**Background**

A regional education authority runs robotics courses in secondary schools and buys its teaching sets by tender. It wants a desktop, servo-driven animatronic eye mechanism as a kit: two eyes and four lids that pupils build, program and repair. The maker is a small firm with printers, a laser cutter, a mill, a lathe and an electronics bench. It has outside suppliers for moulding, sheet metal, turned parts and circuit boards.

**Goals**

- Both eyes look together at least 25° to each side and 15° up and down.
- Each lid moves on its own. It shuts from wide open within 0.15 s, and shut lids leave a gap of at most 1 mm.
- Pupils steer by thumb, by a dial or from a phone.
- It runs for 2 hours on its battery, drawing 5 W with all axes moving.
- Pupils replace any drive with hand tools, without soldering, and change the cells without tools.

**Constraints**

- Volume: 300 kits a year. Tender price: at most €120 a kit.
- Size with wiring: at most 250 mm wide, 130 mm deep and 110 mm high. Mass with cells: at most 450 g.
- Indoor use at 10 to 35 °C.
- A lid that shuts on a finger presses with at most 15 N at the middle of its edge.
- One switch stops all movement, whatever the supply.
- The schools already hold these items, and the kit must take them:
  - hollow 30 mm doll eyes with a 24 mm bore
  - 30-pin ESP32 controller modules, which must unplug
  - protected 18650 cells, 18.6 × 68 mm, charged in the schools' own chargers
  - 9 to 12 V adapters with a 5.5 × 2.1 mm plug, and 5 V USB supplies

---

### What six movements ask for

Four separate lids need four drives. The eyes look together, so one pan and one tilt drive serve both. That makes six.

The loads are small. A lid of at most 4 g at 19 mm needs 0.004 × 9.81 × 0.019 = 0.0007 N m. The tilting group is about 45 g; with its centre of mass at most 20 mm off the axis it needs 0.009 N m. Speed, price and finger safety therefore choose the drive. The 9 g hobby servo gives 0.18 N m at stall and 600°/s unloaded. I count a third of stall as lasting torque.

### Where the drives, the battery and the controls go

| Question | Option | Outcome |
|---|---|---|
| Eye drive | Pan and tilt servo for each eye | Eight servos in all; two more to buy for eyes that move together anyway |
| | Pan servo fixed to the frame | The pan pins lie 14 mm behind the tilt axis and move 14 × sin 20° = 4.8 mm up or down, which a flat bar cannot follow |
| | **Pan servo on the tilting cradle** | Flat linkage; costs moving mass and a lead that flexes |
| Lid drive | Servo on the lid's axis | Two lids share that axis, and its inner end is taken by the cradle |
| | **Servos in a block behind, with links** | All five fixed servos in one piece |
| Controls | Behind the eyes | 116 mm plus a 53 mm board is over 130 mm |
| | **Beside the eyes** | 222 mm wide |
| Battery | One cell | 3.7 V × 2.2 Ah = 8.1 Wh, or 1.6 h at 5 W |
| | **Two in series, stepped down to 5 V** | 16.3 Wh, or 2.8 h at an assumed 85% |

The base carries the battery under a frame on 30 mm posts. The frame carries eyes, lids and servo block.

### One axis shared by cradle and lids

The tilt axis runs through both eyes, 60 mm above the table, and the lids turn on it too. Ball bearings would add cost for loads near 15 N, so steel screws are the pivots. Each bites in a 2.5 mm hole in one piece and turns in a 3.3 mm hole in the next. The thinnest bearing is an upper lid's ear, 1.2 mm long inside its lead-in, where 15 N gives 15 / (3 × 1.2) = 4.2 MPa.

The pivot screws end 16.1 mm from each eye's centre. The eye has a radius of 15 mm and sits 1 mm ahead of its axis, so at 30° of pan it reaches 15 + 0.5 mm. That leaves 0.6 mm.

Each eye pushes onto an adaptor over an O-ring. The gap is 1.25 mm for a 1.5 mm cord, a squeeze of 17%. The adaptor turns on an 8.8 mm hub of the centre link, which is screwed to the cradle.

### Getting the motion past the eyes

**Pan.** Horn and forks have equal 14 mm levers, so the pan bar moves both eyes 1:1. The bar is set back 9.3 mm. A straight one would run about 1 mm into an eye's rear edge at 30°.

**Tilt.** A 16 mm horn drives a 10 mm lever, which trades torque for speed. The link arches over the pan bar, because a straight one would cut about 2 mm into it when the eyes look down. The arch sets the height of the product.

**Lids.** A 16 mm horn drives a pin 17.1 mm from the axis, close to 1:1.

| Axis | Needed, N m | Lasting, N m | Stall, N m | Speed, °/s |
|---|---|---|---|---|
| Pan | about 0.001 | 0.060 | 0.180 | 600 |
| Tilt | 0.009 | 0.032 | 0.095 | 952 |
| Upper lid | 0.0007 | 0.057 | 0.171 | 522 |
| Lower lid | 0.0007 | 0.056 | 0.169 | 462 |

Torque and speed are each taken at the worst point of the linkage's travel. Pan feels gravity only when tilted: two eyes of 10 g, at most 10 mm off their axes, give 0.02 × 9.81 × 0.01 × sin 20° = 0.0007 N m. At stall a 16 mm horn pushes with 0.18 / 0.016 = 11.3 N when it stands square to its link. The tilt link stays near that, so 12 N covers it. A shut lower lid's horn stands 36° off square, which gives 11.3 / cos 36° = 14 N.

### Sixteen shapes, 300 kits

At an assumed €3,000 a tool, moulding sixteen shapes costs €48,000. That is €160 a kit in the first year, more than the whole price. Filament printing needs no tools. PLA softens at about 55 °C, 20 °C above the warmest room. How much of that the servos' own heat takes up has to be measured in the block and cradle before release.

| Pieces | Material and process | What this asks of the shape |
|---|---|---|
| Base | PLA, filament, flat, coarse layers | Posts, pads and kerbs rise from one plate |
| Frame, cradle | PLA, filament, floor down | Uprights and cheeks carry load across the layers, so they stay thick and short |
| Servo block | PLA, filament, on its rear wall | Fingers stand upright without supports |
| Centre link, forks, pan bar, tilt link, four lid links | PLA, filament, flat and solid | Flat outlines, with layers along the load |
| Two eye adaptors | PLA, filament, on the front face | Plug and ring groove print round |
| Four lids | Blue PLA, filament | 1.3 mm shell with a thicker rear rim |
| Battery strap | PLA, filament, solid, on its back | Layers run along the sprung tongues |
| Expansion board | FR4 circuit board | 1.6 mm thick, with a common outline and hole pattern |

Bought parts are the servos with horns, joystick, potentiometer and knob, slide switch, cell holder, fuse, step-up converter, connectors, O-rings, cable ties and screws.

### Supply, stop and leads

Six stalled servos draw 6 × 0.6 = 3.6 A at 5 V, and the converter gives 5 A. With the module's 1 W, the battery side sees 19 W / 0.85 / 7.4 V = 3.0 A, which is the connectors' limit. The slide switch shuts off both the step-down converter and the USB path to the servos.

On USB a diode and a fuse leave about 4.5 V, less than the servos' rated 4.8 V. A step-up converter in the switched path, on the board under the module, therefore brings them back to 5 V. With all axes moving, USB gives 5 W / 0.85 / 4.5 V = 1.3 A, and the fuse carries 2 A.

The five fixed servos' leads pass through two openings in the block's rear wall and run in one bundle to the board. The pan servo's lead hangs in a loop that takes up the tilt. Every servo lead ends in a plug.

### Building it and taking it apart

1. Fit strap, switch, controls and board to the base.
2. Screw five servos into the block, the tilt servo first. A hex key reaches its screws through the left finger. Centre it and fit its horn before the other four go in.
3. Hang the lids in the frame, lay in the cradle with its tilt link and drive the inner pivots.
4. Slide in the eyes on their centre link, then fit the block.
5. Screw the frame to the posts and fit the pan servo.
6. Centre the other servos. Fit their horns, the pan bar and the lid links, and pin the tilt link to its horn.
7. Slide in the battery, plug in, and store each axis's limits.

To change cells, the holder is unplugged and pushed out to the left over a 1.2 mm lip.

### Verdict on each target

| Target | Verdict |
|---|---|
| Pan 25°, tilt 15° | Met: 30° and 20° each way |
| Lid shuts in 0.15 s | 45° / 522°/s = 0.09 s unloaded; to be tested on all supplies |
| Gap of 1 mm | 1° at 19 mm is 0.3 mm as drawn; play in the joints adds to it, so to be tested |
| Thumb, dial, phone | Joystick, knob and radio module fitted; phone control to be tested |
| 2 h at 5 W | 2.8 h worked out; to be tested |
| Drives replaced with hand tools, without soldering | Met, but the ties round the leads must be cut and renewed |
| Cells changed without tools | About 11 N to push the holder out; to be tested |
| 250 × 130 × 110 mm | Met: about 222 × 116 × 98 mm |
| 450 g | 400 g, estimated; to be weighed |
| 10 to 35 °C | To be tested |
| 15 N at the lid's edge | 0.18 × 1.3 / 0.0177 = 13.2 N at rated stall, at the shell's inner edge; to be tested |
| One switch stops all | Provided in the circuit; to be tested on each supply |
| Schools' eyes, modules, cells and supplies | Met for eyes (23.6 mm plug in the 24 mm bore), modules (two 15-way sockets), cells (18.8 mm bays) and adapters (5.5 × 2.1 mm jack); on USB the servos get 5 V, and all six axes moving draw 1.3 A, to be tested. A USB supply that gives less cannot run them all at once, so this stays open until the authority says what current the schools' supplies give |
| €120 | Not costed; printing, hobby servos and screw pivots serve it. Parts, labour and print hours must be added up before release; the hours also decide whether the printers manage 300 kits a year |

Trade-offs that I accept, except for lasting stalls:

- No driven axis has a hard stop. The limits live in the controller, and a wrong value stalls a servo. It then takes 0.6 × 5 = 3 W and can get hot enough to burn a pupil. Before release the expansion board must get a cut-out for each servo, shown by test to end a lasting stall in time. The current and delay at which it opens have still to be worked out, so that a starting servo does not trip it. The model does not yet have these cut-outs.
- An eye can rock by 0.1 / 8.8, about 0.7°, on its hub, and more with wear.
- The inner pivots need a long driver that leans 15 to 20° through the other side's empty lids.
- The tilt servo comes out only after frame and block are taken off.
- With nearly empty cells, six stalled servos would draw more than the connectors' 3 A, and may trip the resettable fuse. The servos' cut-outs must open before the connectors overheat, which limits their delay.
- Through its 2 A fuse, USB gives the servos only 2 × 4.5 × 0.85 / 5 = 1.5 A, so three stalled ones, at 1.8 A, overload it. The module stays on there when the switch is off.

design.py (build123d, millimetres) builds the pieces and their assembly, and ends with product, the parts list, where each made piece names the folder of its shop programs. Its other words: bodies: what moves as one, the first standing still; joins: how the copies of a body hold; joints: a tree, each at 0 in the pose drawn; holds_by: the pair that keeps a setting, or hand, or load; stops: copies that meet at the end of a range; loops: pins that close a linkage; cables: drawn only; order: each copy with the way it comes from, and how far; show: about six seconds of the product at work; in_place: wound, tied or threaded where it sits; yearly: how many are made in a year; spec: the ratings, loads, sizes and flows of such a product; drives: what moves each axis. Part 1 of 3:

FILE: design.py
"""Bionic eye kit: two eyes that pan and tilt, four lids, six micro servos, joystick and ESP32 controller."""
import math

from build123d import *


# ---- Axes and pose. x = 0 between the eyes, y = 0 on the eye axis
EYE_X, EYE_Z = 38, 60
PAN = 9  # gaze to the left
UPPER_OPEN, LOWER_OPEN = 21, 26  # rims, behind the vertical
UPPER_HORN, LOWER_HORN, TILT_HORN = 17, 10, -12  # horns, behind the vertical
TILT_RANGE, PAN_RANGE = 20, 30  # to each side of straight ahead
UPPER_SHUT, UPPER_WIDE, LOWER_SHUT = 41, 4, 35  # travel from the pose
PLAY = 0.3  # between printed pieces that move
SIDE_PLAY = PLAY / 2  # at each face of what turns between two uprights
FIT = 0.2  # round what is seated in a print, and at the faces of a link, where its screw sets the play
LEAD_IN = 0.3  # at the mouths of pockets and pilot holes

# ---- Screws: each bites in one piece, whose grip locks it, and the other turns on it or is clamped
M3, M3_HEAD, M3_HEAD_H, M3_GRIP, M3_RUN, M3_FREE = 3, 5.4, 2, 2.5, 3.1, 3.3
M25, M25_HEAD, M25_HEAD_H, M25_GRIP, M25_FREE = 2.5, 4.5, 1.7, 2.1, 2.8
ST2, ST2_HEAD, ST2_HEAD_H, ST2_GRIP, ST2_FREE, ST2_FLANGE = 2, 3.8, 1.6, 1.6, 2.3, 4.8
ST17, ST17_HEAD, ST17_HEAD_H, ST17_FREE = 1.7, 3.2, 1.1, 2
HEX_KEY, KEY_WAY = 1.3, 1.7  # the key of the tilt servo's screws, and the pilot holes that it reaches through

# ---- Micro servo SG90: z = 0 under the ears, output on the z axis, lead at +x
SERVO_L, SERVO_W, SERVO_EARS, SERVO_EAR_T, SERVO_HOLES = 22.2, 11.8, 32.2, 2.5, 27.6
SERVO_UP, SERVO_DOWN, SERVO_COLLAR, SERVO_LEAD = 7, 17, 11.4, -13
SERVO_MID = SERVO_W / 2 - SERVO_L / 2
CASE_SCREWS, CASE_WELL = (SERVO_L - 3.2, SERVO_W - 3.2), (1.1, 0.6)
SERVO_SCREWS = (SERVO_MID + SERVO_HOLES / 2, SERVO_MID - SERVO_HOLES / 2)
SPLINE_D, SPLINE_TOP = 4.8, 14.4
HORN_HUB, HORN_FOOT, HORN_TOP, HORN_FACE, HORN_T, HORN_WEB = 7.4, 11.8, 16.2, 15.3, 1.6, 0.8
HORN_HOLES, HORN_HOLE, HORN_TIP = (6, 8, 10, 12, 14, 16), 1.3, 2
PAN_LEVER, HORN_LEVER = HORN_HOLES[-2], HORN_HOLES[-1]

# ---- Base
BASE_X, BASE_Y, BASE_T, BASE_CORNER = (-68.5, 150), (-2, 88), 3, 2
POST_H, POST_AF, POST_FOOT, POST_FOOT_H = 30, 6.4, (7.6, 8), 3
POSTS = [(side * x, y) for x, y in ((64.6, 2), (55, 75)) for side in (-1, 1)]
HOLDER_L, HOLDER_W, HOLDER_H, HOLDER_Y = 77, 41, 20, 43  # holder for two 18650 cells
CELL_D, CELL_L, CELL_BAY, CELL_PITCH, HOLDER_WALL, STUD_H = 18.6, 68, 18.8, 19.4, 1.4, 1.6  # protected 18650 cells
CONTACT, PRONG, PRONG_UP = (12, 12, 0.4), (2, 0.5, 1), 4.5  # plates of the holder's contacts, each pressed into the end wall by a prong
KERB_H, KERB_T, KERB_FOOT, KERB_TOP = 5, 3, 6, 2
LIP_H, HOLDER_PULL = 1.2, 105  # to change the cells, the holder is unplugged and pushed out to the left, over the lip
RAMP, MOUTH = 30, (7, 2)  # degrees of the ramps that the holder slides on; length and flare of the kerb's mouth
STRAP_W, STRAP_T, STRAP_POST = 20, 1.6, 5
STRAP_Z = BASE_T + HOLDER_H + LIP_H + PLAY
CATCH_W, CATCH_PAD, CATCH_PRELOAD, CATCH_NOSE = (36, 24), 2, 0.5, 0.6  # each tongue of the strap presses with 1.3 N, and with 4 N as the holder climbs the lip
STRAP_SCREWS = [(x, side * (HOLDER_W / 2 + PLAY + STRAP_POST / 2)) for x in (-5, 5) for side in (-1, 1)]
PACK_AT, PACK_SOCKET, PACK_PLUG, PACK_PITCH = (-28, 81.5), (17, 7.2, 4.4), (14, 5.4, 2.6), 2.5  # JST RCY pair of the battery lead
PACK_DEPTH, PACK_PIN_X, PACK_LUG = 8, (2.5, 12), (10, 2, 3.5)
FUSE_AT, FUSE_D, FUSE_L = (-46.5, 46), 3.4, 12  # in the holder's red lead
SWITCH_X, SWITCH_Y, SWITCH_L, SWITCH_W, SWITCH_H = 45.8, -1, 12.7, 6.6, 6.4
SWITCH_LEVER, SWITCH_TRAVEL, SWITCH_PINS, SWITCH_LUG = 4, 2.4, 4.7, 2
STICK_X, STICK_Y, STICK_Z, STICK_BOARD, STICK_PIVOT, STICK_AXLE, STICK_SWING = 98.7, 12.3, 5.8, (34, 26), 8, 3, 22
STICK_SCREWS = [(x, y) for x in (-13, 13) for y in (-10, 10)]
POT_X, POT_Y, POT_Z, POT_D, POT_DEPTH, POT_LUGS, POT_REACH = 139.5, 11, 10.5, 16.5, 8.5, 5, 17.5
SEAT_X, SEAT_Y, SEAT_Z = 125.5, 23, 7.6
POT_SHAFT, POT_SHAFT_L = 6, 15
KNOB_Z, KNOB_H, KNOB_BORE = 4, 16, POT_SHAFT - 0.05  # pressed on the shaft's knurl
TAG, SLEEVE_L, SLEEVE_ON = (1.3, 0.5), 6, 3.5  # solder tags and their heat-shrink sleeves
WIRE, POWER_WIRE = 1.2, 1.4  # over the insulation: AWG 26 and AWG 22
SERVO_SLOT = SERVO_L + WIRE + FIT  # a servo goes in and out with its lead folded against its end

# ---- Expansion board: outline and holes of the Arduino Uno, sockets to the right; origin at its rear right corner
PCB_X, PCB_Y, PCB_Z, PCB_T = 149.3, 83.8, 8, 1.6
PCB_OUTLINE = [(0, 0), (-66, 0), (-66, -2.5), (-68.6, -5.1), (-68.6, -37.8), (-66, -40.4), (-66, -51.8), (-64.5, -53.3), (0, -53.3)]
PCB_HOLES, PCB_HOLE = [(-14, -2.5), (-15.2, -50.8), (-66, -7.6), (-66, -35.6)], 3.2
PITCH, PIN, PIN_GRIP, PIN_HOLE, PIN_TAIL, PIN_BAR, PIN_UP = 2.54, 0.64, 0.6, 1, 3, 2.5, 6  # PIN_GRIP: between a socket's contact leaves
WAYS, ESP_X, ESP_Y, ESP_ROWS, SOCKET_H = 15, -42.2, -26.7, 25.4, 8.5  # 30-pin ESP32 DevKit
HEADER_OFF = 19.6  # middle row of each three-row header, from the module's centre line
JACK_AT, USB_C_AT, USB_MICRO_AT = (-9.5, -7.6), (-3, -38.5), (-2.7, -19)
# slots for the legs of each socket: x, y, length, width, angle
JACK_LEGS = [(0, 0, 3, 1, 90), (6, 0, 3, 1, 90), (3, 4.7, 3, 1, 0)]
USB_C_LEGS = [(x, y, 1.2, 0.6, 0) for x in (-3, 0.8) for y in (-4.32, 4.32)]
USB_MICRO_LEGS = [*[(1.24, y, 1.3, 0.6, 0) for y in (-3.5, 3.5)], *[(-1.46, y, 0.85, 0.85, 0) for y in (-2.5, 2.5)]]
JUMPER_AT, POWER_AT = (-11, -40.5), (-17.1, -9.2)
STEP_UP_AT = (-28, ESP_Y)  # pins of the USB converter, under the module
POWER_PITCH, POWER_PIN, POWER_HOLE, POWER_TIP = 2, 0.5, 0.8, 6  # JST PA header, four ways
POWER_HEADER, POWER_PLUG, POWER_FLOOR = (10, 5.3, 7.5), (8.4, 3.7, 10), 1.5
POWER_WAYS = [(POWER_AT[0] + (k - 1.5) * POWER_PITCH, POWER_AT[1]) for k in range(4)]  # switch, battery plus, battery minus, the switch's return
PLUG_H = 14

# ---- Frame
FRAME_Z, FRAME_T, FRAME_X, FRAME_Y, TAB_X = BASE_T + POST_H, 3, 61.7, (-3.5, 80), 68.5
FLOOR_Z = FRAME_Z + FRAME_T
UPRIGHT_T, UPRIGHT_D, UPRIGHT_OVER, GUSSET = 3.3, 8, 5, 3
NOTCH = [(10, FRAME_Y[0]), (10, 10), (13, 10), (15, 12), (15, 32)]
WINDOW_AT, WINDOW = (-9, 51), (16, 10)
RIB_X, RIB_H, RIB_END = 54.5, 2, 69

# ---- Servo block
BLOCK_X, BLOCK_Y, BLOCK_TOP, FINGER_W, BLOCK_WALL = 36, (35, 65.6), 74.4, 8, 4
ROW_Y, SHAFT_Z, MID_X, MID_W = (42.2, 55.2), 63.6, 1.5, 10.5
BAR_Y, OVAL_AT, OVAL = 59, (-9, 63), (17, 13)
OUTLET_AT = (10, 54)  # where the leads leave the block
BLOCK_SCREWS = [(side * 32, y) for side in (-1, 1) for y in (48.7, 61.8)]

# ---- Eyes and lids, from the eye's centre
EYE_R, EYE_AHEAD, IRIS_D, PUPIL_D, CORNEA = 15, 1, 13, 4.6, 0.4
EYE_BACK, EYE_BORE, EYE_MOUTH, EYE_FLOOR, IRIS_SEAT = 4, 24, 0.6, -7, -12
RING_ID, RING_CORD, GROOVE_Y, GROOVE_W, GROOVE_RAMP, VENT = 21.5, 1.5, -7.1, 1.7, 0.8, 2  # the eye pushes on over an O-ring 21.5 x 1.5
LID_IN, LID_OUT, RIM_R, RIM_W, RIM_LEAD = 17.7, 19, 20, 4, (0.6, 1.4)
UPPER_WEDGE, LOWER_WEDGE = 78, 72
BAY = 19.8  # to each upright
EAR_R, EAR_T, EAR_OUT, EAR_ROOM = 4, 1.5, BAY - SIDE_PLAY, 4.6
INNER_PIVOT, OUTER_PIVOT, EYE_PIVOT = 10, 8, 20  # lengths of the M3 screws
PIVOT_TIP = 16.1  # where the lids' pivot screws end when they are tight: through both ears, and 0.6 clear of the eye at full pan
LUG_PIN, LUG_TOP, LUG_DEPTH, LUG_BLEND = (RIM_W / 2, 17), 19.2, 5, 8
INNER_X, OUTER_X, BOSS_X, BOSS_R = EYE_X - BAY - UPRIGHT_T, EYE_X + BAY, EYE_X + PIVOT_TIP + OUTER_PIVOT, 2.7
LINK_X, LINK_T, LINK_W = BLOCK_X + HORN_FACE + FIT, 2.6, 5
LUG_X = LINK_X - FIT - EYE_X
UPPER_KNEE, LOWER_KNEE = (6, 5.5), (6, -3)

# ---- Cradle, centre link, forks and pan bar, from the eye axis
SEAT_DROP, CRADLE_T, CHEEK_R, TILT_LEVER = 12.2, 4, 4, 10
CHEEK_X = EYE_X - PIVOT_TIP - INNER_PIVOT  # the inner pivot screws seat here
CHEEK_T = INNER_X - SIDE_PLAY - CHEEK_X
NOSE_X, NOSE_Y, WALL_X, WALL_Y = 8.8, -13.5, 13.5, (23, 31)
CENTRE_TOP, CENTRE_T, CENTRE_Y, CENTRE_ARM = -2.4, 3.4, 22, 3.3
CENTRE_SCREWS, CENTRE_BORE, CENTRE_SINK = [(-10, 27), (10, 27)], 6, 1.4
HUB_H, ROOF_TOP, ADAPTOR_BACK = 8.8, 9, 3.5  # each eye turns on a hub of the centre link, between the shelf and the roof of its adaptor
SHELF_Z, ROOF_Z = CENTRE_TOP - CENTRE_T - FIT / 2, CENTRE_TOP - CENTRE_T + HUB_H + FIT / 2
FORK_Z, FORK_TOP, FORK_X = CENTRE_TOP + PLAY, HORN_FACE - SEAT_DROP, 7.5
BAR_Z, BAR_T, BAR_W, BAR_BACK, TONGUE_W = FORK_TOP + FIT, 2.6, 7, 9.3, 8
TILT_LINK_X, TILT_LINK_T = -CHEEK_X + 2 * PLAY, 3


def swung(y, z, angle):
    """The point (y, z) turned about the x axis, its top toward the rear."""
    a = math.radians(angle)
    return Vector(0, y * math.cos(a) + z * math.sin(a), z * math.cos(a) - y * math.sin(a))


EYE_AXIS = Vector(0, 0, EYE_Z)
UPPER_PINS = EYE_AXIS + swung(*LUG_PIN, UPPER_OPEN), Vector(0, ROW_Y[0], SHAFT_Z) + swung(0, HORN_LEVER, UPPER_HORN)
LOWER_PINS = EYE_AXIS + swung(LUG_PIN[0], -LUG_PIN[1], -LOWER_OPEN), Vector(0, ROW_Y[1], SHAFT_Z) + swung(0, -HORN_LEVER, -LOWER_HORN)
TILT_PINS = EYE_AXIS + Vector(0, 0, TILT_LEVER), Vector(0, ROW_Y[0], SHAFT_Z) + swung(0, HORN_LEVER, TILT_HORN)
BAR_AT = Vector(PAN_LEVER * math.sin(math.radians(PAN)), PAN_LEVER * math.cos(math.radians(PAN)), EYE_Z + BAR_Z)
LOW = (Align.CENTER, Align.CENTER, Align.MIN)


def span(pins):
    return (pins[1] - pins[0]).length


def block(x, y, z, mode=Mode.ADD):
    """A box between three pairs of limits, in the part being built."""
    with Locations((sum(x) / 2, sum(y) / 2, sum(z) / 2)):
        Box(abs(x[1] - x[0]), abs(y[1] - y[0]), abs(z[1] - z[0]), mode=mode)


def pilot(d, depth):
    """A hole with a lead-in, in the part being built."""
    return CounterSinkHole(d / 2, d / 2 + LEAD_IN, depth, counter_sink_angle=90)


def ramp(rise):
    """Length of a ramp that the battery holder slides on."""
    return rise / math.tan(math.radians(RAMP))


def both_sides(half):
    """An outline from its half on +x."""
    return [*half, *[(-x, y) for x, y in reversed(half)]]


def both_ways(half):
    """An outline from its half on +y."""
    return [*[(x, -y) for x, y in half], *reversed(half)]


# ---------------------------------------------------------------- printed pieces
def make_base():
    with BuildPart() as base:
        with BuildSketch() as plate:
            with Locations((sum(BASE_X) / 2, sum(BASE_Y) / 2)):
                RectangleRounded(BASE_X[1] - BASE_X[0], BASE_Y[1] - BASE_Y[0], BASE_CORNER)
        extrude(amount=BASE_T)
        # posts
        with BuildSketch(Plane.XY.offset(BASE_T)):
            with Locations(*POSTS):
                Rectangle(*POST_FOOT)
            add(plate.sketch_local, mode=Mode.INTERSECT)
        extrude(amount=POST_FOOT_H)
        with BuildSketch(Plane.XY.offset(BASE_T)):
            with Locations(*POSTS):
                RegularPolygon(POST_AF / 2, 6, major_radius=False)
        extrude(amount=POST_H)
        # kerb round the battery holder, only a lip at the left end, and the posts of its strap
        room = HOLDER_L + 2 * PLAY, HOLDER_W + 2 * PLAY
        end, half, toe = -room[0] / 2, room[1] / 2, -room[0] / 2 - KERB_FOOT
        with BuildSketch(Plane.XZ.offset(-HOLDER_Y)):
            with Locations((0, BASE_T)):
                Polygon(*both_sides([(-toe, 0), (KERB_TOP - end, KERB_H), (STRAP_W / 2 + KERB_H - 1, KERB_H), (STRAP_W / 2, 2 * KERB_H - 1)]), align=None)
        extrude(amount=half + KERB_T, both=True)
        block((-STRAP_W / 2, STRAP_W / 2), (HOLDER_Y - half - STRAP_POST, HOLDER_Y + half + STRAP_POST), (BASE_T, STRAP_Z))
        with Locations((0, HOLDER_Y, BASE_T)):
            Box(*room, POST_H, align=LOW, mode=Mode.SUBTRACT)
        # the way in: a flared mouth, a lip with a ramp outside and 45 degrees inside, and a lead-in on each post
        with BuildSketch(Plane.XY.offset(BASE_T + LIP_H)):
            with Locations((0, HOLDER_Y)):
                Polygon(*both_ways([(toe, half + MOUTH[1]), (toe + KERB_TOP, half + MOUTH[1]), (toe + KERB_TOP + MOUTH[0], half)]), align=None)
        extrude(amount=KERB_H, mode=Mode.SUBTRACT)
        with BuildSketch(Plane.XZ.offset(-HOLDER_Y)):
            with Locations((0, BASE_T)):
                Polygon((end, 0), (end, LIP_H), (end - LIP_H, LIP_H), align=None)
                Polygon((toe, 0), (toe + ramp(LIP_H), LIP_H), (toe, LIP_H), align=None)
        extrude(amount=half + MOUTH[1], both=True, mode=Mode.SUBTRACT)
        with BuildSketch(Plane.XY.offset(BASE_T + KERB_H)):
            with Locations((-STRAP_W / 2, HOLDER_Y)):
                Polygon(*both_ways([(-KERB_H, half + 1), (0, half + 1), (2.5, half)]), align=None)
        extrude(amount=POST_H, mode=Mode.SUBTRACT)
        # lugs of the battery lead's socket
        with Locations(*[(PACK_AT[0] + PACK_SOCKET[0] / 2, PACK_AT[1] + side * ((PACK_SOCKET[1] + PACK_LUG[1]) / 2 + FIT), BASE_T) for side in (-1, 1)]):
            Box(*PACK_LUG, align=LOW)
        # lugs of the switch
        gap = SWITCH_L / 2 + FIT
        with BuildSketch(Plane.XZ.offset(-SWITCH_Y - 0.5)):
            with Locations((SWITCH_X, BASE_T)):
                Polygon(*both_sides([(gap + 2 * SWITCH_LUG, 0), (gap + SWITCH_LUG, SWITCH_LUG), (gap + SWITCH_LUG, SWITCH_W), (gap + 1, SWITCH_W + 1)]), align=None)
                Rectangle(2 * gap, 4 * SWITCH_W, mode=Mode.SUBTRACT)
        extrude(amount=-SWITCH_H)
        # pads of the joystick and of the board, seat of the potentiometer
        stick = [(STICK_X + x, STICK_Y + y) for x, y in STICK_SCREWS]
        board = [(PCB_X + x, PCB_Y + y) for x, y in PCB_HOLES]
        with BuildSketch(Plane.XY.offset(BASE_T)):
            with Locations(*stick):
                RectangleRounded(7, 7, 1)
        extrude(amount=STICK_Z - BASE_T)
        with BuildSketch(Plane.XY.offset(BASE_T)):
            with Locations(*board):
                RectangleRounded(7, 7, 2)
        extrude(amount=PCB_Z - BASE_T)
        with BuildSketch(Plane.XY.offset(BASE_T)):
            with Locations(((SEAT_X + BASE_X[1]) / 2, (BASE_Y[0] + SEAT_Y) / 2)):
                RectangleRounded(BASE_X[1] - SEAT_X, SEAT_Y - BASE_Y[0], BASE_CORNER)
        extrude(amount=SEAT_Z - BASE_T)
        with Locations((POT_X, POT_Y, SEAT_Z)):
            pilot(POT_D + 2 * FIT, SEAT_Z - POT_Z + POT_DEPTH)
        with Locations(*[(x, y, FRAME_Z) for x, y in POSTS]):
            pilot(M3_GRIP, 9)
        with Locations(*[(x, HOLDER_Y + y, STRAP_Z) for x, y in STRAP_SCREWS]):
            pilot(ST2_GRIP, 8)
        with Locations(*[(x, y, STICK_Z) for x, y in stick]):
            pilot(M25_GRIP, STICK_Z)
        with Locations(*[(x, y, PCB_Z) for x, y in board]):
            pilot(M3_GRIP, PCB_Z)
    return base.part


def make_battery_strap():
    """Origin on its underside. Each of its two tongues presses two runners on an end wall of the holder, and so keeps that behind the lip."""
    pad, drop = (HOLDER_L - HOLDER_WALL - CATCH_PAD) / 2, STRAP_Z - BASE_T - HOLDER_H + CATCH_PRELOAD
    nose = STRAP_T - CATCH_NOSE
    tip = pad + CATCH_PAD + ramp(drop + nose)
    with BuildPart() as strap:
        with BuildSketch(Plane.XZ):
            Polygon(*both_sides([(tip - ramp(nose), 0), (tip, nose), (tip, STRAP_T)]), align=None)
        extrude(amount=HOLDER_W, both=True)
        for side in (-1, 1):  # the runners slide along the cells' crests
            with BuildSketch(Plane.XZ.offset(side * CELL_PITCH / 2)):
                Polygon(*both_sides([(pad - ramp(drop), 0), (pad, -drop), (pad + CATCH_PAD, -drop), (tip, nose)]), align=None)
            extrude(amount=STRAP_T / 2, both=True)
        with BuildSketch() as plan:
            Rectangle(STRAP_W, HOLDER_W + 2 * (PLAY + STRAP_POST))
            Polygon(*both_sides(both_ways([(STRAP_W / 2, CATCH_W[0] / 2), (tip, CATCH_W[1] / 2)])), align=None)
            fillet(plan.vertices(), 1.5)
            with Locations(*STRAP_SCREWS):
                Circle(ST2_FREE / 2, mode=Mode.SUBTRACT)
        extrude(amount=2 * drop, both=True, mode=Mode.INTERSECT)
    return strap.part


def make_frame():
    """Origin under the floor, below the eye axis."""
    front, rear = FRAME_Y
    axis, back = EYE_Z - FRAME_Z, front + UPRIGHT_D
    with BuildPart() as frame:
        for side in (-1, 1):
            for x, thick in ((INNER_X, UPRIGHT_T), (OUTER_X, FRAME_X - OUTER_X)):
                with BuildSketch(Plane.YZ.offset(side * x)) as upright:
                    with Locations((front, 0)):
                        Rectangle(UPRIGHT_D, axis + UPRIGHT_OVER, align=Align.MIN)
                    fillet(upright.vertices().group_by(Axis.Y)[-1], 3)
                extrude(amount=side * thick)
        chamfer([e for face in frame.faces().filter_by(Axis.X) for e in face.edges() if e.center().Z > FRAME_T], LEAD_IN)
        with BuildSketch():
            Polygon(*both_sides([(TAB_X - 2.5, front), (TAB_X, front + 2.5), (TAB_X, 4.5), (FRAME_X, 13), (FRAME_X, rear - 2), (FRAME_X - 2, rear)]), align=None)
            Polygon(*both_sides(NOTCH), align=None, mode=Mode.SUBTRACT)
            with Locations(WINDOW_AT):
                RectangleRounded(*WINDOW, 2, mode=Mode.SUBTRACT)
        extrude(amount=FRAME_T)
        for side in (-1, 1):
            # gussets at the uprights' feet, a pad that stiffens the outer one, and the rib along the edge
            with BuildSketch(Plane.XZ.offset(-front)):
                for x0, x1, spread in ((INNER_X, INNER_X + UPRIGHT_T, GUSSET), (OUTER_X, FRAME_X, 0)):
                    Polygon(*[(side * x, FRAME_T + z) for x, z in ((x0 - GUSSET, 0), (x1 + spread, 0), (x1, GUSSET), (x0, GUSSET))[::side]], align=None)
            extrude(amount=-UPRIGHT_D)
            block((side * (FRAME_X - LEAD_IN), side * (FRAME_X + 1)), (front, front + 2.8), (FRAME_T, axis - 4.5))
            with BuildSketch(Plane.XZ.offset(-back)):
                Polygon(*[(side * x, FRAME_T + z) for x, z in ((RIB_X, 0), (FRAME_X, 0), (FRAME_X, RIB_H), (RIB_X + RIB_H, RIB_H))], align=None)
            extrude(amount=back - RIB_END)
            # the outer pivot screw bites in its upright and seats on a boss; the inner one turns in its upright
            with Locations(Plane((side * FRAME_X, 0, axis), z_dir=(side, 0, 0))):
                Cone(BOSS_R + BOSS_X - FRAME_X, BOSS_R, BOSS_X - FRAME_X, align=LOW)
            with Locations(Plane((side * BOSS_X, 0, axis), z_dir=(side, 0, 0))):
                pilot(M3_GRIP, BOSS_X - OUTER_X)
            with Locations(Plane((side * INNER_X, 0, axis), z_dir=(-side, 0, 0))):
                pilot(M3_FREE, UPRIGHT_T)
        with Locations(*[(x, y, FRAME_T) for x, y in POSTS + BLOCK_SCREWS]):
            Hole(M3_FREE / 2, FRAME_T)
    return frame.part


def make_servo_block():
    """Origin on the frame's floor, below the eye axis."""
    front, rear = BLOCK_Y
    top, shaft, wall = BLOCK_TOP - FLOOR_Z, SHAFT_Z - FLOOR_Z, rear - BLOCK_WALL
    roof, floor = shaft + SERVO_MID + SERVO_SLOT / 2, shaft + SERVO_MID - SERVO_SLOT / 2
    inner, ends, behind = BLOCK_X - FINGER_W, BLOCK_X - SERVO_DOWN - PLAY, ROW_Y[0] + SERVO_W / 2 + PLAY
    with BuildPart() as comb:
        block((-BLOCK_X, BLOCK_X), (front, rear), (0, top))
        with BuildSketch():
            Polygon((-inner, front), (MID_X, front), (MID_X, BAR_Y), (-inner + 8, BAR_Y), (-inner + 5.4, wall), (-inner + 2.6, wall), (-inner, BAR_Y), align=None)
            Polygon((MID_X + MID_W, front), (inner, front), (inner, BAR_Y), (inner - 2.6, wall), (ends, wall), (ends, behind), (MID_X + MID_W + 3, behind), (MID_X + MID_W, behind - 3), align=None)
        extrude(amount=top, mode=Mode.SUBTRACT)
        block((-BLOCK_X, BLOCK_X), (front, wall), (floor, roof), Mode.SUBTRACT)
        mouths = comb.edges().filter_by(Axis.Y).filter_by_position(Axis.Z, floor, roof)
        chamfer([e for e in mouths if min(abs(e.center().X - x) for x in (-BLOCK_X, MID_X, BLOCK_X)) < FIT], LEAD_IN)
        with BuildSketch(Plane.XZ.offset(-rear)):
            with Locations(*[(x, z - FLOOR_Z) for x, z in (OVAL_AT, OUTLET_AT)]):
                SlotOverall(*OVAL)
        extrude(amount=BLOCK_WALL, mode=Mode.SUBTRACT)
        for x, out, rows in ((-BLOCK_X, -1, ROW_Y[1:]), (BLOCK_X, 1, ROW_Y), (MID_X, -1, ROW_Y[:1])):
            with Locations(*[Plane((x, y, shaft + z), z_dir=(out, 0, 0)) for y in rows for z in SERVO_SCREWS]):
                pilot(ST2_GRIP, 7)
        # the left front servo's pilots go right through: a hex key reaches the tilt servo's screws through them
        with Locations(*[Plane((-BLOCK_X, ROW_Y[0], shaft + z), z_dir=(-1, 0, 0)) for z in SERVO_SCREWS]):
            pilot(KEY_WAY, FINGER_W)
        with Locations(*[Plane((x, y, 0), z_dir=(0, 0, -1)) for x, y in BLOCK_SCREWS]):
            pilot(M3_GRIP, 8.5)
    return comb.part


def make_cradle():
    """Origin on the tilt axis."""
    seat, under, out = -SEAT_DROP, -SEAT_DROP - CRADLE_T, CHEEK_X + CHEEK_T
    with BuildPart() as cradle:
        with BuildSketch(Plane.XY.offset(under)):
            Polygon(*both_sides([(NOSE_X - 2, NOSE_Y), (NOSE_X, NOSE_Y + 2), (NOSE_X, -CHEEK_R - 2.4), (CHEEK_X, -CHEEK_R), (out, -CHEEK_R), (out, CHEEK_R), (CHEEK_X, CHEEK_R),
                                 (NOSE_X + 0.6, CHEEK_R + 1.8), (NOSE_X + 0.6, WALL_Y[0] - 4), (WALL_X, WALL_Y[0]), (WALL_X, WALL_Y[1])]), align=None)
            with Locations((0, -SERVO_MID)):
                Rectangle(SERVO_W + 2 * PLAY, SERVO_SLOT, mode=Mode.SUBTRACT)
            with Locations(*[(0, -y) for y in SERVO_SCREWS]):
                Circle(ST2_GRIP / 2, mode=Mode.SUBTRACT)
        extrude(amount=CRADLE_T)
        mouths = cradle.faces().sort_by(Axis.Z)[-1].inner_wires()
        chamfer(mouths.sort_by(SortBy.LENGTH)[-1].edges(), LEAD_IN)
        for side, top in ((1, 0), (-1, TILT_LEVER)):
            with BuildSketch(Plane.YZ.offset(side * CHEEK_X)):
                with Locations((0, (seat + top) / 2)):
                    Rectangle(2 * CHEEK_R, top - seat)
                with Locations((0, top)):
                    Circle(CHEEK_R)
            extrude(amount=side * CHEEK_T)
            with Locations(*[Plane((side * CHEEK_X, 0, z), z_dir=(-side, 0, 0)) for z in sorted({0, top})]):
                pilot(M3_GRIP, CHEEK_T)
            with BuildSketch(Plane.XZ):
                with Locations((side * CHEEK_X, seat)):
                    Polygon((0, 0), (-side * 1.8, 0), (0, 1.8), align=None)
            extrude(amount=CHEEK_R, both=True)
        block((-WALL_X, WALL_X), WALL_Y, (seat, CENTRE_TOP - CENTRE_T))
        with Locations(*[(x, y, CENTRE_TOP - CENTRE_T) for x, y in CENTRE_SCREWS]):
            pilot(M3_GRIP, CRADLE_T + SEAT_DROP)
    return cradle.part


def make_centre_link():
    """Origin on its underside, midway between the eyes' pivots."""
    with BuildPart() as link:
        with BuildSketch() as outline:
            Polygon(*both_sides([(EYE_X - CENTRE_ARM, 0), (EYE_X + CENTRE_ARM, 0), (EYE_X + CENTRE_ARM, WALL_Y[1] - 3), (21, WALL_Y[1])]), align=None)
            Rectangle(2 * (EYE_X - CENTRE_ARM), CENTRE_Y, align=(Align.CENTER, Align.MIN), mode=Mode.SUBTRACT)
            fillet(outline.vertices().filter_by_position(Axis.Y, WALL_Y[1] - 4, WALL_Y[1] - 2), 11)
            fillet([v for v in outline.vertices() if abs(v.Y - CENTRE_Y) < 1e-6], 6)
            with Locations((-EYE_X, 0), (EYE_X, 0)):
                Circle(CENTRE_ARM)
        extrude(amount=CENTRE_T)
        with Locations((-EYE_X, 0), (EYE_X, 0)):
            Cylinder(CENTRE_ARM, HUB_H, align=LOW)
        chamfer(link.edges().group_by(Axis.Z)[-1], LEAD_IN)
        with Locations((-EYE_X, 0, HUB_H), (EYE_X, 0, HUB_H)):
            pilot(M3_RUN, HUB_H)
        with Locations(*[(x, y, CENTRE_T) for x, y in CENTRE_SCREWS]):
            CounterBoreHole(M3_FREE / 2, CENTRE_BORE / 2, CENTRE_SINK)
    return link.part


def make_eye_adaptor():
    """A plug for the hollow eye. The centre link's hub lies between its shelf and its roof, and the fork on two seats. Origin where the axes cross."""
    front, plug, room, flare = EYE_FLOOR - EYE_AHEAD, EYE_BORE / 2 - FIT, CENTRE_ARM + PLAY, math.radians(PAN_RANGE + 5)
    with BuildPart() as adaptor:
        with BuildSketch():
            Polygon((0, front), (plug - LEAD_IN, front), (plug, front + LEAD_IN), (plug, GROOVE_Y), (RING_ID / 2, GROOVE_Y), (RING_ID / 2, GROOVE_Y + GROOVE_W),
                    (plug, GROOVE_Y + GROOVE_W + GROOVE_RAMP), (plug, ADAPTOR_BACK), (0, ADAPTOR_BACK), align=None)
        revolve(axis=Axis.Y)
        block((-EYE_R, EYE_R), (-room, EYE_R), (FORK_Z, EYE_R), Mode.SUBTRACT)
        with BuildSketch(Plane.XY.offset(SHELF_Z)):
            Circle(room)
            x, y = room * math.cos(flare), -room * math.sin(flare)
            Polygon(*both_sides([(x, y), (x + 10 * math.sin(flare), y + 10 * math.cos(flare))]), align=None)
        extrude(amount=FORK_Z - SHELF_Z, mode=Mode.SUBTRACT)
        with BuildSketch(Plane.XY.offset(ROOF_Z)):
            Circle(ADAPTOR_BACK)
            Rectangle(2 * ADAPTOR_BACK, room, align=(Align.CENTER, Align.MAX))
        extrude(amount=ROOF_TOP - ROOF_Z)
        with BuildSketch(Plane.YZ):  # lead-in for the hub
            Polygon((ADAPTOR_BACK - 1, SHELF_Z), (ADAPTOR_BACK, SHELF_Z - LEAD_IN), (ADAPTOR_BACK, ROOF_Z + LEAD_IN), (ADAPTOR_BACK - 1, ROOF_Z), align=None)
        extrude(amount=room, both=True, mode=Mode.SUBTRACT)
        with Locations((0, 0, ROOF_TOP)):  # the pivot screw bites in roof and shelf
            pilot(M3_GRIP, 2 * EYE_R)
        with Locations((-FORK_X, 0, FORK_Z), (FORK_X, 0, FORK_Z)):
            pilot(ST2_GRIP, 5.4)
        with Locations(Plane((0, front, 0), z_dir=(0, -1, 0))):  # lets the air out as the eye goes on
            Hole(VENT / 2, -front)
    return adaptor.part


def make_fork():
    """Origin on its underside, on the eye's pan axis."""
    with BuildPart() as fork:
        with BuildSketch():
            SlotArc(Edge.make_circle(FORK_X, start_angle=0, end_angle=180), 5.2)
            with Locations((0, (FORK_X + 1.5 + PAN_LEVER) / 2)):
                SlotCenterToCenter(PAN_LEVER - FORK_X - 1.5, 6.6, rotation=90)
            with Locations((-FORK_X, 0), (FORK_X, 0)):
                Circle(ST2_FREE / 2, mode=Mode.SUBTRACT)
            with Locations((0, PAN_LEVER)):
                Circle(M25_GRIP / 2, mode=Mode.SUBTRACT)
        extrude(amount=FORK_TOP - FORK_Z)
    return fork.part


def make_pan_bar():
    """Origin on its underside, at the tongue's pivot."""
    with BuildPart() as bar:
        with BuildSketch() as outline:
            for side in (-1, 1):
                SlotArc(Edge.make_tangent_arc((side * EYE_X, 0), (0, 1), (side * (EYE_X - BAR_BACK), BAR_BACK)), BAR_W)
            with Locations((0, BAR_BACK)):
                Rectangle(2 * (EYE_X - BAR_BACK), BAR_W)
            Rectangle(TONGUE_W, BAR_BACK, align=(Align.CENTER, Align.MIN))
            Circle(TONGUE_W / 2)
            fillet([v for v in outline.vertices() if abs(abs(v.X) - TONGUE_W / 2) < 1e-6 and v.Y > 1], 3.5)
            with Locations((-EYE_X, 0), (EYE_X, 0)):
                Circle(M25_FREE / 2, mode=Mode.SUBTRACT)
            Circle(ST2_FREE / 2, mode=Mode.SUBTRACT)
        extrude(amount=BAR_T)
        chamfer(bar.faces().sort_by(Axis.Z)[-1].outer_wire().edges(), 0.4)
    return bar.part


def make_tilt_link():
    """Lies flat; origin at the front pivot, the rear one on +x. The arch clears the pan bar."""
    length = span(TILT_PINS)
    with BuildPart() as link:
        with BuildSketch():
            Polygon((-2, 2), (14.5, 16.5), (16.5, 16.2), (27, 22), (30.5, 21.5), (length + 2.4, 1.4), (length - 2.4, -1.4), (26, 13.5), (17, 10), (2, -2), align=None)
            Circle(3.6)
            with Locations((length, 0)):
                Circle(2.8)
        extrude(amount=TILT_LINK_T)
        with Locations((length, 0, 0)):  # boss up to the horn
            Cylinder(2.8, TILT_LINK_X - (MID_X - HORN_FACE + HORN_T) - FIT, align=(Align.CENTER, Align.CENTER, Align.MAX))
            Hole(ST17_FREE / 2)
        Hole(M3_FREE / 2)
    return link.part


def lid_link(length, knee):
    """Lies flat; origin at the lid's pivot, the horn's on +x."""
    with BuildPart() as link:
        with BuildSketch():
            for end in ((0, 0), (length, 0)):
                SlotCenterPoint(((end[0] + knee[0]) / 2, knee[1] / 2), end, LINK_W)
            Circle(LINK_W / 2 + 0.3)
            Circle(ST2_FREE / 2, mode=Mode.SUBTRACT)
            with Locations((length, 0)):
                Circle(ST17_FREE / 2, mode=Mode.SUBTRACT)
        extrude(amount=LINK_T)
    return link.part


def make_upper_link():
    return lid_link(span(UPPER_PINS), UPPER_KNEE)


def make_lower_link():
    return lid_link(span(LOWER_PINS), LOWER_KNEE)


def lid(side, up):
    """Origin at the eye's centre, the rim upright behind it. side: the lug on +x or -x; up: 1 an upper lid, whose ears lie outside the lower lid's."""
    wedge, ear = (UPPER_WEDGE, EAR_OUT - EAR_T) if up > 0 else (LOWER_WEDGE, EAR_OUT - 2 * EAR_T - SIDE_PLAY)
    with BuildPart() as shell:
        with BuildSketch(Plane.XZ):
            Circle(LID_OUT)
            Circle(LID_IN, mode=Mode.SUBTRACT)
            for way in (-1, 1):  # webs that run the shell into the ears
                Polygon(*[(way * x, z) for x, z in ((ear, EAR_R - FIT), (ear + EAR_T - PLAY, EAR_R - FIT), (ear, math.sqrt(LID_OUT**2 - ear**2) - FIT))[::way]], align=None)
            split(bisect_by=Plane.XZ, keep=Keep.BOTTOM)
        revolve(axis=Axis.X, revolution_arc=wedge)
        with BuildSketch(Plane.XZ) as rim:
            Circle(RIM_R)
            Rectangle(LUG_X, LUG_TOP, align=Align.MIN)
            fillet(rim.vertices().group_by(Axis.Y)[-1].sort_by(Axis.X)[0], LUG_BLEND)
            Circle(LID_IN, mode=Mode.SUBTRACT)
            split(bisect_by=Plane.XZ, keep=Keep.BOTTOM)
        extrude(amount=-RIM_W)
        with Locations(Plane.XZ.offset(-RIM_W)):  # lead-in for the eye, which comes in from behind
            Cone(LID_IN + RIM_LEAD[0], LID_IN, RIM_LEAD[1], align=LOW, mode=Mode.SUBTRACT)
        block((LUG_X, RIM_R), (-RIM_W, RIM_W), (LUG_PIN[1] - LINK_W / 2 - 2 * PLAY, RIM_R), Mode.SUBTRACT)  # room for the link
        for way in (-1, 1):
            block((way * EAR_OUT, way * (RIM_R + 1)), (-RIM_R, RIM_R), (-RIM_R, RIM_R), Mode.SUBTRACT)
            with BuildSketch(Plane.YZ.offset(way * (ear if up > 0 else ear + EAR_T))):  # room for the other lid's ear
                Circle(EAR_ROOM)
            extrude(amount=-up * way * EAR_R, mode=Mode.SUBTRACT)
            with BuildSketch(Plane.YZ.offset(way * ear)):
                Circle(EAR_R)
                Rectangle(RIM_W, 7, align=Align.MIN)
            extrude(amount=way * EAR_T)
        with Locations(Plane.YZ):
            Hole(M3_FREE / 2)
        if up > 0:
            with Locations(*[Plane((way * EAR_OUT, 0, 0), z_dir=(way, 0, 0)) for way in (-1, 1)]):
                pilot(M3_FREE, EAR_T)
        with Locations(Plane((LUG_X, *LUG_PIN), z_dir=(1, 0, 0))):
            pilot(ST2_GRIP, LUG_DEPTH)
        if up < 0:
            mirror(about=Plane.XY, mode=Mode.REPLACE)
        if side < 0:
            mirror(about=Plane.YZ, mode=Mode.REPLACE)
    return shell.part


def make_upper_lid_right():
    return lid(1, 1)


def make_upper_lid_left():
    return lid(-1, 1)


def make_lower_lid_right():
    return lid(1, -1)


def make_lower_lid_left():
    return lid(-1, -1)


# ---------------------------------------------------------------- the expansion board
def pin_grid(at, columns, rows):
    """Places of a header's pins round its centre, on the 2.54 mm grid."""
    return [(at[0] + (i - (columns - 1) / 2) * PITCH, at[1] + (j - (rows - 1) / 2) * PITCH) for i in range(columns) for j in range(rows)]


SOCKETS = [(ESP_X, ESP_Y + side * ESP_ROWS / 2) for side in (-1, 1)]
HEADERS = [(ESP_X, ESP_Y + side * HEADER_OFF) for side in (-1, 1)]
STRIPS = [(ESP_X, ESP_Y + side * (HEADER_OFF + row * PITCH)) for side in (-1, 1) for row in (-1, 0, 1)]  # front, then rear: signal, supply, ground


def make_expansion_board():
    pins = [p for at in SOCKETS + STRIPS for p in pin_grid(at, WAYS, 1)] + pin_grid(JUMPER_AT, 1, 3) + pin_grid(STEP_UP_AT, 1, 3)
    with BuildPart() as board:
        with BuildSketch():
            Polygon(*PCB_OUTLINE, align=None)
            with Locations(*PCB_HOLES):
                Circle(PCB_HOLE / 2, mode=Mode.SUBTRACT)
            with Locations(*pins):
                Circle(PIN_HOLE / 2, mode=Mode.SUBTRACT)
            with Locations(*POWER_WAYS):
                Circle(POWER_HOLE / 2, mode=Mode.SUBTRACT)
            for at, legs in ((JACK_AT, JACK_LEGS), (USB_C_AT, USB_C_LEGS), (USB_MICRO_AT, USB_MICRO_LEGS)):
                for x, y, length, width, angle in legs:
                    with Locations((at[0] + x, at[1] + y)):
                        if length > width:
                            SlotOverall(length, width, rotation=angle, mode=Mode.SUBTRACT)
                        else:
                            Circle(width / 2, mode=Mode.SUBTRACT)
        extrude(amount=PCB_T)
    return board.part


# ---------------------------------------------------------------- bought parts
def screw(d, length, head, height, pointed=False, flange=0, key=0):
    """Pan head with a cross recess, or a socket for a hex key; origin under the head, shank to -z."""
    tip = [(0.2, -length), (d / 2, 0.8 * d - length)] if pointed else [(0.4 * d, -length), (d / 2, 0.1 * d - length)]
    with BuildPart() as part:
        with BuildSketch(Plane.XZ):
            with BuildLine():
                rim = [(flange / 2, 0), (flange / 2, 0.5), (head / 2, 0.5)] if flange else [(head / 2, 0), (head / 2, 0.4 * height)]
                Polyline((0.2 * head, height), (0, height), (0, -length), *tip, (d / 2, 0), *rim)
                TangentArc((0.2 * head, height), rim[-1], tangent=(1, -0.1))
            make_face()
        revolve(axis=Axis.Z)
        if key:
            with BuildSketch(Plane.XY.offset(0.25 * height)):
                RegularPolygon(key / 2, 6, major_radius=False)
            extrude(amount=height, mode=Mode.SUBTRACT)
        else:
            for angle in (0, 90):
                with BuildSketch(Plane.XZ.rotated((0, 0, angle))):
                    Polygon(*both_sides([(0.08 * head, 0.25 * height), (0.3 * head, height + 0.05)]), align=None)
                extrude(amount=0.07 * head, both=True, mode=Mode.SUBTRACT)
    return part.part


def make_m3_screw(length):
    return screw(M3, length, M3_HEAD, M3_HEAD_H)


def make_m25_screw(length):
    return screw(M25, length, M25_HEAD, M25_HEAD_H)


def make_tapping_screw(length):
    return screw(ST2, length, ST2_HEAD, ST2_HEAD_H, pointed=True)


def make_flanged_screw(length):
    return screw(ST2, length, 3.4, ST2_HEAD_H, pointed=True, flange=ST2_FLANGE)


def make_tilt_servo_screw():
    return screw(ST2, 8, 3.5, 1.3, flange=ST2_FLANGE, key=HEX_KEY)


def make_pivot_screw():
    return screw(ST17, 8, ST17_HEAD, ST17_HEAD_H, pointed=True)


def make_horn_screw():
    return screw(ST2, 4, 3.2, 1.2)

def make_servo_case():
    with BuildPart() as case:
        with BuildSketch(Plane.XY.offset(-SERVO_DOWN)):
            with Locations((SERVO_MID, 0)):
                RectangleRounded(SERVO_L, SERVO_W, 0.6)
        extrude(amount=SERVO_DOWN + SERVO_UP)
        with BuildSketch():
            with Locations((SERVO_MID, 0)):
                RectangleRounded(SERVO_EARS, SERVO_W, 0.8)
            for x, way in zip(SERVO_SCREWS, (1, -1)):
                with Locations((x, 0)):
                    Circle(ST2 / 2 + 0.1, mode=Mode.SUBTRACT)
                with Locations((x + way * 2, 0)):
                    Rectangle(3, 1.1, mode=Mode.SUBTRACT)
        extrude(amount=SERVO_EAR_T)
        for side in (-1, 1):  # ribs of the ears
            with BuildSketch(Plane.XZ.offset(side * (SERVO_W / 2 - 1.2))):
                with Locations((SERVO_MID, SERVO_EAR_T)):
                    Polygon(*both_sides([(SERVO_L / 2 + 3, 0), (SERVO_L / 2, 1.2)]), align=None)
            extrude(amount=0.4, both=True)
        with BuildSketch(Plane.XY.offset(SERVO_UP)):  # covers of the output gear and of the gear beside it
            Circle(SERVO_W / 2 - 0.1)
            with Locations((-5.9, 0)):
                Circle(2.8)
        extrude(amount=SERVO_COLLAR - SERVO_UP)
        chamfer(case.faces().sort_by(Axis.Z)[-1].edges(), 0.3)
        for z in (-1.5, SERVO_LEAD + 1):  # seams of the three-part case
            with BuildSketch(Plane.XY.offset(z)):
                with Locations((SERVO_MID, 0)):
                    Rectangle(SERVO_L + 1, SERVO_W + 1)
                    RectangleRounded(SERVO_L - 0.4, SERVO_W - 0.4, 0.4, mode=Mode.SUBTRACT)
            extrude(amount=0.2, mode=Mode.SUBTRACT)
        with Locations((SERVO_MID, 0, -SERVO_DOWN)):  # wells of the four case screws
            with GridLocations(*CASE_SCREWS, 2, 2):
                Cylinder(*CASE_WELL, align=LOW, mode=Mode.SUBTRACT)
        with Locations((SERVO_W / 2, 0, SERVO_LEAD)):
            Box(2, 4.2, 1.6, mode=Mode.SUBTRACT)
        with Locations((0, 0, SERVO_COLLAR)):
            Hole(SPLINE_D / 2 + 0.05, 4)
    return case.part


def make_servo_case_screws():
    with BuildPart() as heads:
        with Locations((SERVO_MID, 0, -SERVO_DOWN)):
            with GridLocations(*CASE_SCREWS, 2, 2):
                Cylinder(CASE_WELL[0] - 0.1, CASE_WELL[1], align=LOW)
                for angle in (0, 90):
                    Box(1.3, 0.3, 0.7, rotation=(0, 0, angle), mode=Mode.SUBTRACT)
    return heads.part


def make_servo_output():
    with BuildPart() as output:
        with Locations((0, 0, SERVO_COLLAR - 3.95)):
            Cylinder(SPLINE_D / 2, SPLINE_TOP - SERVO_COLLAR + 3.95, align=LOW)
        with Locations((0, 0, SPLINE_TOP)):
            Hole(ST2 / 2, 4.5)
            with PolarLocations(SPLINE_D / 2, 20):
                Box(0.5, 0.3, 2 * (SPLINE_TOP - HORN_FOOT), mode=Mode.SUBTRACT)
    return output.part


def make_servo_horn():
    """The arm points to +x."""
    with BuildPart() as horn:
        with Locations((0, 0, HORN_FOOT)):
            Cylinder(HORN_HUB / 2, HORN_TOP - HORN_FOOT, align=LOW)
        with BuildSketch(Plane.XY.offset(HORN_FACE - HORN_T)):
            Polygon((0, -3.5), (HORN_LEVER, -HORN_TIP), (HORN_LEVER, HORN_TIP), (0, 3.5), align=None)
            with Locations((HORN_LEVER, 0)):
                Circle(HORN_TIP)
            with Locations(*[(x, 0) for x in HORN_HOLES]):  # as sold; the one that takes the tongue screw is opened to 1.6 at assembly
                Circle(HORN_HOLE / 2, mode=Mode.SUBTRACT)
        extrude(amount=HORN_T)
        with Locations((0, 0, HORN_FOOT)):
            Cylinder(SPLINE_D / 2, SPLINE_TOP - HORN_FOOT, align=LOW, mode=Mode.SUBTRACT)
            with PolarLocations(SPLINE_D / 2, 20):  # the 20 teeth of the SG90 spline
                Box(0.44, 0.26, SPLINE_TOP - HORN_FOOT, align=LOW)
        with Locations((0, 0, HORN_TOP)):
            CounterBoreHole(ST2_FREE / 2, 2.3, HORN_TOP - SPLINE_TOP - HORN_WEB)
    return horn.part


def eye_part(inner, outer, back):
    """What lies between two diameters of the doll eye's domed front, back to y = back."""
    rise = EYE_R + CORNEA - math.sqrt(EYE_R**2 - IRIS_D**2 / 4)
    dome = (IRIS_D**2 / 4 + rise**2) / (2 * rise)
    with BuildPart() as part:
        with BuildSketch():
            with Locations((0, dome - EYE_R - CORNEA)):
                Circle(dome)
            with Locations((inner / 2, back)):
                Rectangle((outer - inner) / 2, 2 * EYE_R, align=(Align.MIN, Align.MAX), mode=Mode.INTERSECT)
        revolve(axis=Axis.Y)
    return part.part


def make_eyeball():
    """Hollow doll eye that looks toward -y. Its inside is."""
    with BuildPart() as eye:
        with BuildSketch():
            Circle(EYE_R)
            Polygon((0, IRIS_SEAT), (IRIS_D / 2, IRIS_SEAT), (IRIS_D / 2, -EYE_R), (EYE_R + 1, -EYE_R), (EYE_R + 1, EYE_BACK), (EYE_BORE / 2 + EYE_MOUTH, EYE_BACK),
                    (EYE_BORE / 2, EYE_BACK - 2 * EYE_MOUTH), (EYE_BORE / 2, EYE_FLOOR), (EYE_BORE / 2 - 1.5, EYE_FLOOR), (IRIS_D / 2, IRIS_SEAT + 1.5), (0, IRIS_SEAT + 1.5), align=None, mode=Mode.INTERSECT)
        revolve(axis=Axis.Y)
    return eye.part


def make_eye_ring():
    with BuildPart() as ring:
        Torus((RING_ID + RING_CORD) / 2, RING_CORD / 2)
    return ring.part


def make_iris():
    return eye_part(PUPIL_D, IRIS_D, IRIS_SEAT)


def make_pupil():
    return eye_part(0, PUPIL_D, IRIS_SEAT)


def make_battery_holder():
    with BuildPart() as tray:
        with BuildSketch():
            RectangleRounded(HOLDER_L, HOLDER_W, 1)
        extrude(amount=HOLDER_H)
        with Locations((0, 0, HOLDER_H - CELL_BAY)):
            Box(HOLDER_L - 2 * HOLDER_WALL, CELL_PITCH + CELL_BAY, CELL_BAY, align=LOW, mode=Mode.SUBTRACT)
            Box(HOLDER_L - 2 * HOLDER_WALL, CELL_PITCH - CELL_BAY, 11, align=LOW)
        with BuildSketch(Plane.YZ):  # lips that the cells snap under
            for side in (-1, 1):
                with Locations((side * (CELL_PITCH + CELL_BAY) / 2, HOLDER_H - CELL_BAY + CELL_D / 2)):
                    Polygon((0, 1), (-side * 0.7, 3.4), (0, 6), align=None)
        extrude(amount=10, both=True)
        with Locations(*[Plane((-HOLDER_L / 2, side * CELL_PITCH / 2, HOLDER_H - CELL_BAY + CELL_D / 2), z_dir=(-1, 0, 0)) for side in (-1, 1)]):
            Hole(POWER_WIRE / 2 + 0.05, HOLDER_WALL)  # the leads leave at the left end
        with Locations((0, 0, HOLDER_H - CELL_BAY + CELL_D / 2 + PRONG_UP)):
            with GridLocations(HOLDER_L - 2 * HOLDER_WALL + PRONG[2], CELL_PITCH, 2, 2):
                Box(*reversed(PRONG), mode=Mode.SUBTRACT)
    return tray.part


def prong():
    """Behind a contact's plate, in the part being built."""
    with Locations((PRONG_UP, 0, -PRONG[2])):
        Box(*PRONG, align=LOW)


def make_battery_stud():
    """Plus contact; origin on the holder's end wall, the cell at +z."""
    with BuildPart() as stud:
        Box(*CONTACT, align=LOW)
        prong()
        Cylinder(3, STUD_H, align=LOW)
    return stud.part


def make_battery_spring():
    """Minus contact on its plate."""
    length = HOLDER_L - 2 * HOLDER_WALL - STUD_H - CELL_L + 0.3
    with BuildPart() as spring:
        Box(*CONTACT, align=LOW)
        prong()
        Cone(5.5, 3, length, align=LOW)
        with Locations((0, 0, 0.4)):
            Cone(4.7, 2.3, length - 0.4, align=LOW, mode=Mode.SUBTRACT)
    return spring.part


def make_battery_bridge():
    """Joins the two contacts at the holder's right end, and so puts the cells in series. Origin midway between them."""
    with BuildPart() as bridge:
        with Locations((PRONG_UP, 0)):
            Box(CONTACT[0] - 2 * PRONG_UP, CELL_PITCH - CONTACT[1], CONTACT[2], align=LOW)
    return bridge.part


def make_pack_fuse():
    """In its sleeve, along y."""
    with BuildPart() as fuse:
        Cylinder(FUSE_D / 2, FUSE_L, rotation=(90, 0, 0))
        chamfer(fuse.edges().filter_by(GeomType.CIRCLE), 0.7)
    return fuse.part


def pack_outline(play):
    """Section of the JST RCY plug; its two cut corners key it."""
    width, height = PACK_PLUG[1] / 2 + play, PACK_PLUG[2] / 2 + play
    return both_sides([(width, -height), (width, height - 0.7), (width - 0.7, height)])


def pack_ways(size, x, mode):
    """A square bar or hole for each of the two contacts, in the part being built."""
    for side in (-1, 1):
        block(x, ((side * PACK_PITCH - size) / 2, (side * PACK_PITCH + size) / 2), (-size / 2, size / 2), mode)


def make_pack_socket():
    """Origin in the middle of its mouth, which opens to -x."""
    with BuildPart() as socket:
        Box(*PACK_SOCKET, align=(Align.MIN, Align.CENTER, Align.CENTER))
        with BuildSketch(Plane.YZ):
            Polygon(*pack_outline(FIT / 2), align=None)
        extrude(amount=PACK_DEPTH, mode=Mode.SUBTRACT)
        chamfer(socket.faces().sort_by(Axis.X)[0].inner_wires()[0].edges(), LEAD_IN)
        pack_ways(PIN, PACK_PIN_X, Mode.SUBTRACT)
        pack_ways(POWER_WIRE + FIT, (PACK_PIN_X[1], PACK_SOCKET[0]), Mode.SUBTRACT)
    return socket.part


def make_pack_socket_pins():
    with BuildPart() as pins:
        pack_ways(PIN, PACK_PIN_X, Mode.ADD)
    return pins.part


def make_pack_plug():
    """Origin as its socket's."""
    with BuildPart() as plug:
        with BuildSketch(Plane.YZ.offset(PACK_DEPTH)):
            Polygon(*pack_outline(0), align=None)
        extrude(amount=-PACK_PLUG[0])
        pack_ways(PIN_GRIP, (PACK_PIN_X[0], PACK_DEPTH), Mode.SUBTRACT)
        pack_ways(POWER_WIRE + FIT, (PACK_DEPTH - PACK_PLUG[0], PACK_PIN_X[0]), Mode.SUBTRACT)
    return plug.part


def make_cell():
    with BuildPart() as cell:
        Cylinder(CELL_D / 2, CELL_L - 1.2, align=LOW)
        chamfer(cell.edges().filter_by(GeomType.CIRCLE), 0.4)
        Cylinder(3.3, CELL_L, align=LOW)
    return cell.part


def make_switch_body():
    """Origin at the foot of its front face."""
    with BuildPart() as body:
        block((-SWITCH_L / 2, SWITCH_L / 2), (0, SWITCH_H), (0, SWITCH_W))
        with Locations((0, 0, SWITCH_W / 2)):
            Box(SWITCH_LEVER + SWITCH_TRAVEL, 4, 3.2, mode=Mode.SUBTRACT)
        with Locations(*[(x, SWITCH_H - 2, SWITCH_W) for x in (-3.7, 3.7)]):
            Box(2.8, 1.4, 0.8, mode=Mode.SUBTRACT)
        with Locations(*[(x, SWITCH_H + 2.5, SWITCH_W / 2) for x in (-SWITCH_PINS, 0, SWITCH_PINS)]):
            Box(TAG[1], 5, TAG[0])
    return body.part


def make_switch_lever():
    with BuildPart() as lever:
        block((-SWITCH_LEVER / 2, SWITCH_LEVER / 2), (-4.5, 1.95), (-1.55, 1.55))
        with Locations(*[(x, -4.5, 0) for x in (-1, 0, 1)]):
            Box(0.4, 0.6, 4, mode=Mode.SUBTRACT)
    return lever.part


def make_joystick_board():
    """KY-023 module, origin under the stick; five angled pins to -x."""
    left = -STICK_BOARD[0] / 2 - 1
    with BuildPart() as board:
        with BuildSketch():
            with Locations((-1, 0)):
                RectangleRounded(*STICK_BOARD, 1.5)
            with Locations(*STICK_SCREWS):
                Circle(PCB_HOLE / 2, mode=Mode.SUBTRACT)
        extrude(amount=PCB_T)
        block((left, left + PIN_BAR), (-2.5 * PITCH, 2.5 * PITCH), (PCB_T, PCB_T + PITCH))
        with Locations(*[(left - PIN_UP / 2, y, PCB_T + PITCH / 2) for _, y in pin_grid((0, 0), 1, 5)]):
            Box(PIN_UP, PIN, PIN)
    return board.part


def make_joystick_gimbal():
    with BuildPart() as gimbal:
        block((-8, 8), (-8, 8), (PCB_T, STICK_PIVOT + 4))
        chamfer(gimbal.faces().sort_by(Axis.Z)[-1].edges(), 0.8)
        for side in (-1, 1):  # prongs that guide the axle onto the key
            block((side * 2, side * 2.8), (-9.6, -8), (STICK_PIVOT - 2, STICK_PIVOT + 1.5))
        with Locations((0, 0, STICK_PIVOT)):
            Sphere(4.05, mode=Mode.SUBTRACT)
            Cone(2.4, 5.4, 5, align=LOW, mode=Mode.SUBTRACT)
    return gimbal.part


def make_joystick_pot():
    """One of the two potentiometers, on the gimbal's -x face."""
    with BuildPart() as pot:
        with BuildSketch(Plane.YZ.offset(-8)):
            with Locations((0, STICK_PIVOT)):
                Circle(4.7)
                Rectangle(9.4, STICK_PIVOT - PCB_T, align=(Align.CENTER, Align.MAX))
        extrude(amount=-3.2)
    return pot.part


def make_joystick_foot():
    with BuildPart() as foot:
        with BuildSketch(Plane.XY.offset(PCB_T)) as plan:
            with Locations((0, -10.5)):
                Rectangle(11, 5)
            fillet(plan.vertices().group_by(Axis.Y)[0], 2)
        extrude(amount=2)
        fillet(foot.faces().sort_by(Axis.Z)[-1].edges().sort_by(Axis.Y)[:-1], 0.8)
    return foot.part


def make_joystick_switch():
    with BuildPart() as switch:
        block((-3, 3), (-12.2, -8), (PCB_T + 2, PCB_T + 3.6))
        with Locations((0, -10.2, PCB_T + 2)):
            Cylinder(1.6, STICK_PIVOT - STICK_AXLE / 2 - PCB_T - 2, align=LOW)
    return switch.part


def make_joystick_axle():
    """The end of the gimbal's axle, which lies on the key."""
    with BuildPart() as axle:
        with BuildSketch(Plane.XZ.offset(8)):
            with Locations((0, STICK_PIVOT)):
                Circle(STICK_AXLE / 2)
        extrude(amount=3.4)
        fillet(axle.faces().sort_by(Axis.Y)[0].edges(), 0.6)
    return axle.part


def make_joystick_stick():
    """Stem and thumb cap; origin at the pivot."""
    with BuildPart() as stick:
        with BuildSketch(Plane.XZ):
            with BuildLine():
                Polyline((0, 0), (2, 0), (2, 11.4))
                RadiusArc((2, 11.4), (12.2, 4.4), 14)
                Line((12.2, 4.4), (13.2, 4.4))
                RadiusArc((13.2, 4.4), (4.4, 12), -14)
                Polyline((4.4, 12), (4.4, 16), (9, 16.4))
                ThreePointArc((9, 16.4), (10, 17.6), (9, 18.9))
                RadiusArc((9, 18.9), (0, 20.8), -23)
                Line((0, 20.8), (0, 0))
            make_face()
        revolve(axis=Axis.Z)
        Sphere(4)
    return stick.part


def make_pot_body():
    """16 mm potentiometer with an M7 bush; origin on its front plate."""
    with BuildPart() as body:
        with Locations((0, 0, -POT_DEPTH)):
            Cylinder(POT_D / 2, POT_DEPTH - 2.4, align=LOW)
        with Locations((0, 0, -2.4)):
            Cylinder(6, 2.4, align=LOW)
        Cylinder(3.5, 6.5, align=LOW)
        with Locations((0, 0, 6.5)):
            Hole(3.05, 8)
    return body.part


def make_pot_track():
    """The track's phenolic board, with the rivet holes of three lugs at -x."""
    with BuildPart() as track:
        with BuildSketch(Plane.XY.offset(-2.4)):
            Circle(POT_D / 2)
            with Locations((-6, 0)):
                Rectangle(12, 15)
            Circle(6, mode=Mode.SUBTRACT)
            with Locations(*[(-9.5, k * POT_LUGS) for k in (-1, 0, 1)]):
                Circle(0.7, mode=Mode.SUBTRACT)
        extrude(amount=1.2)
    return track.part
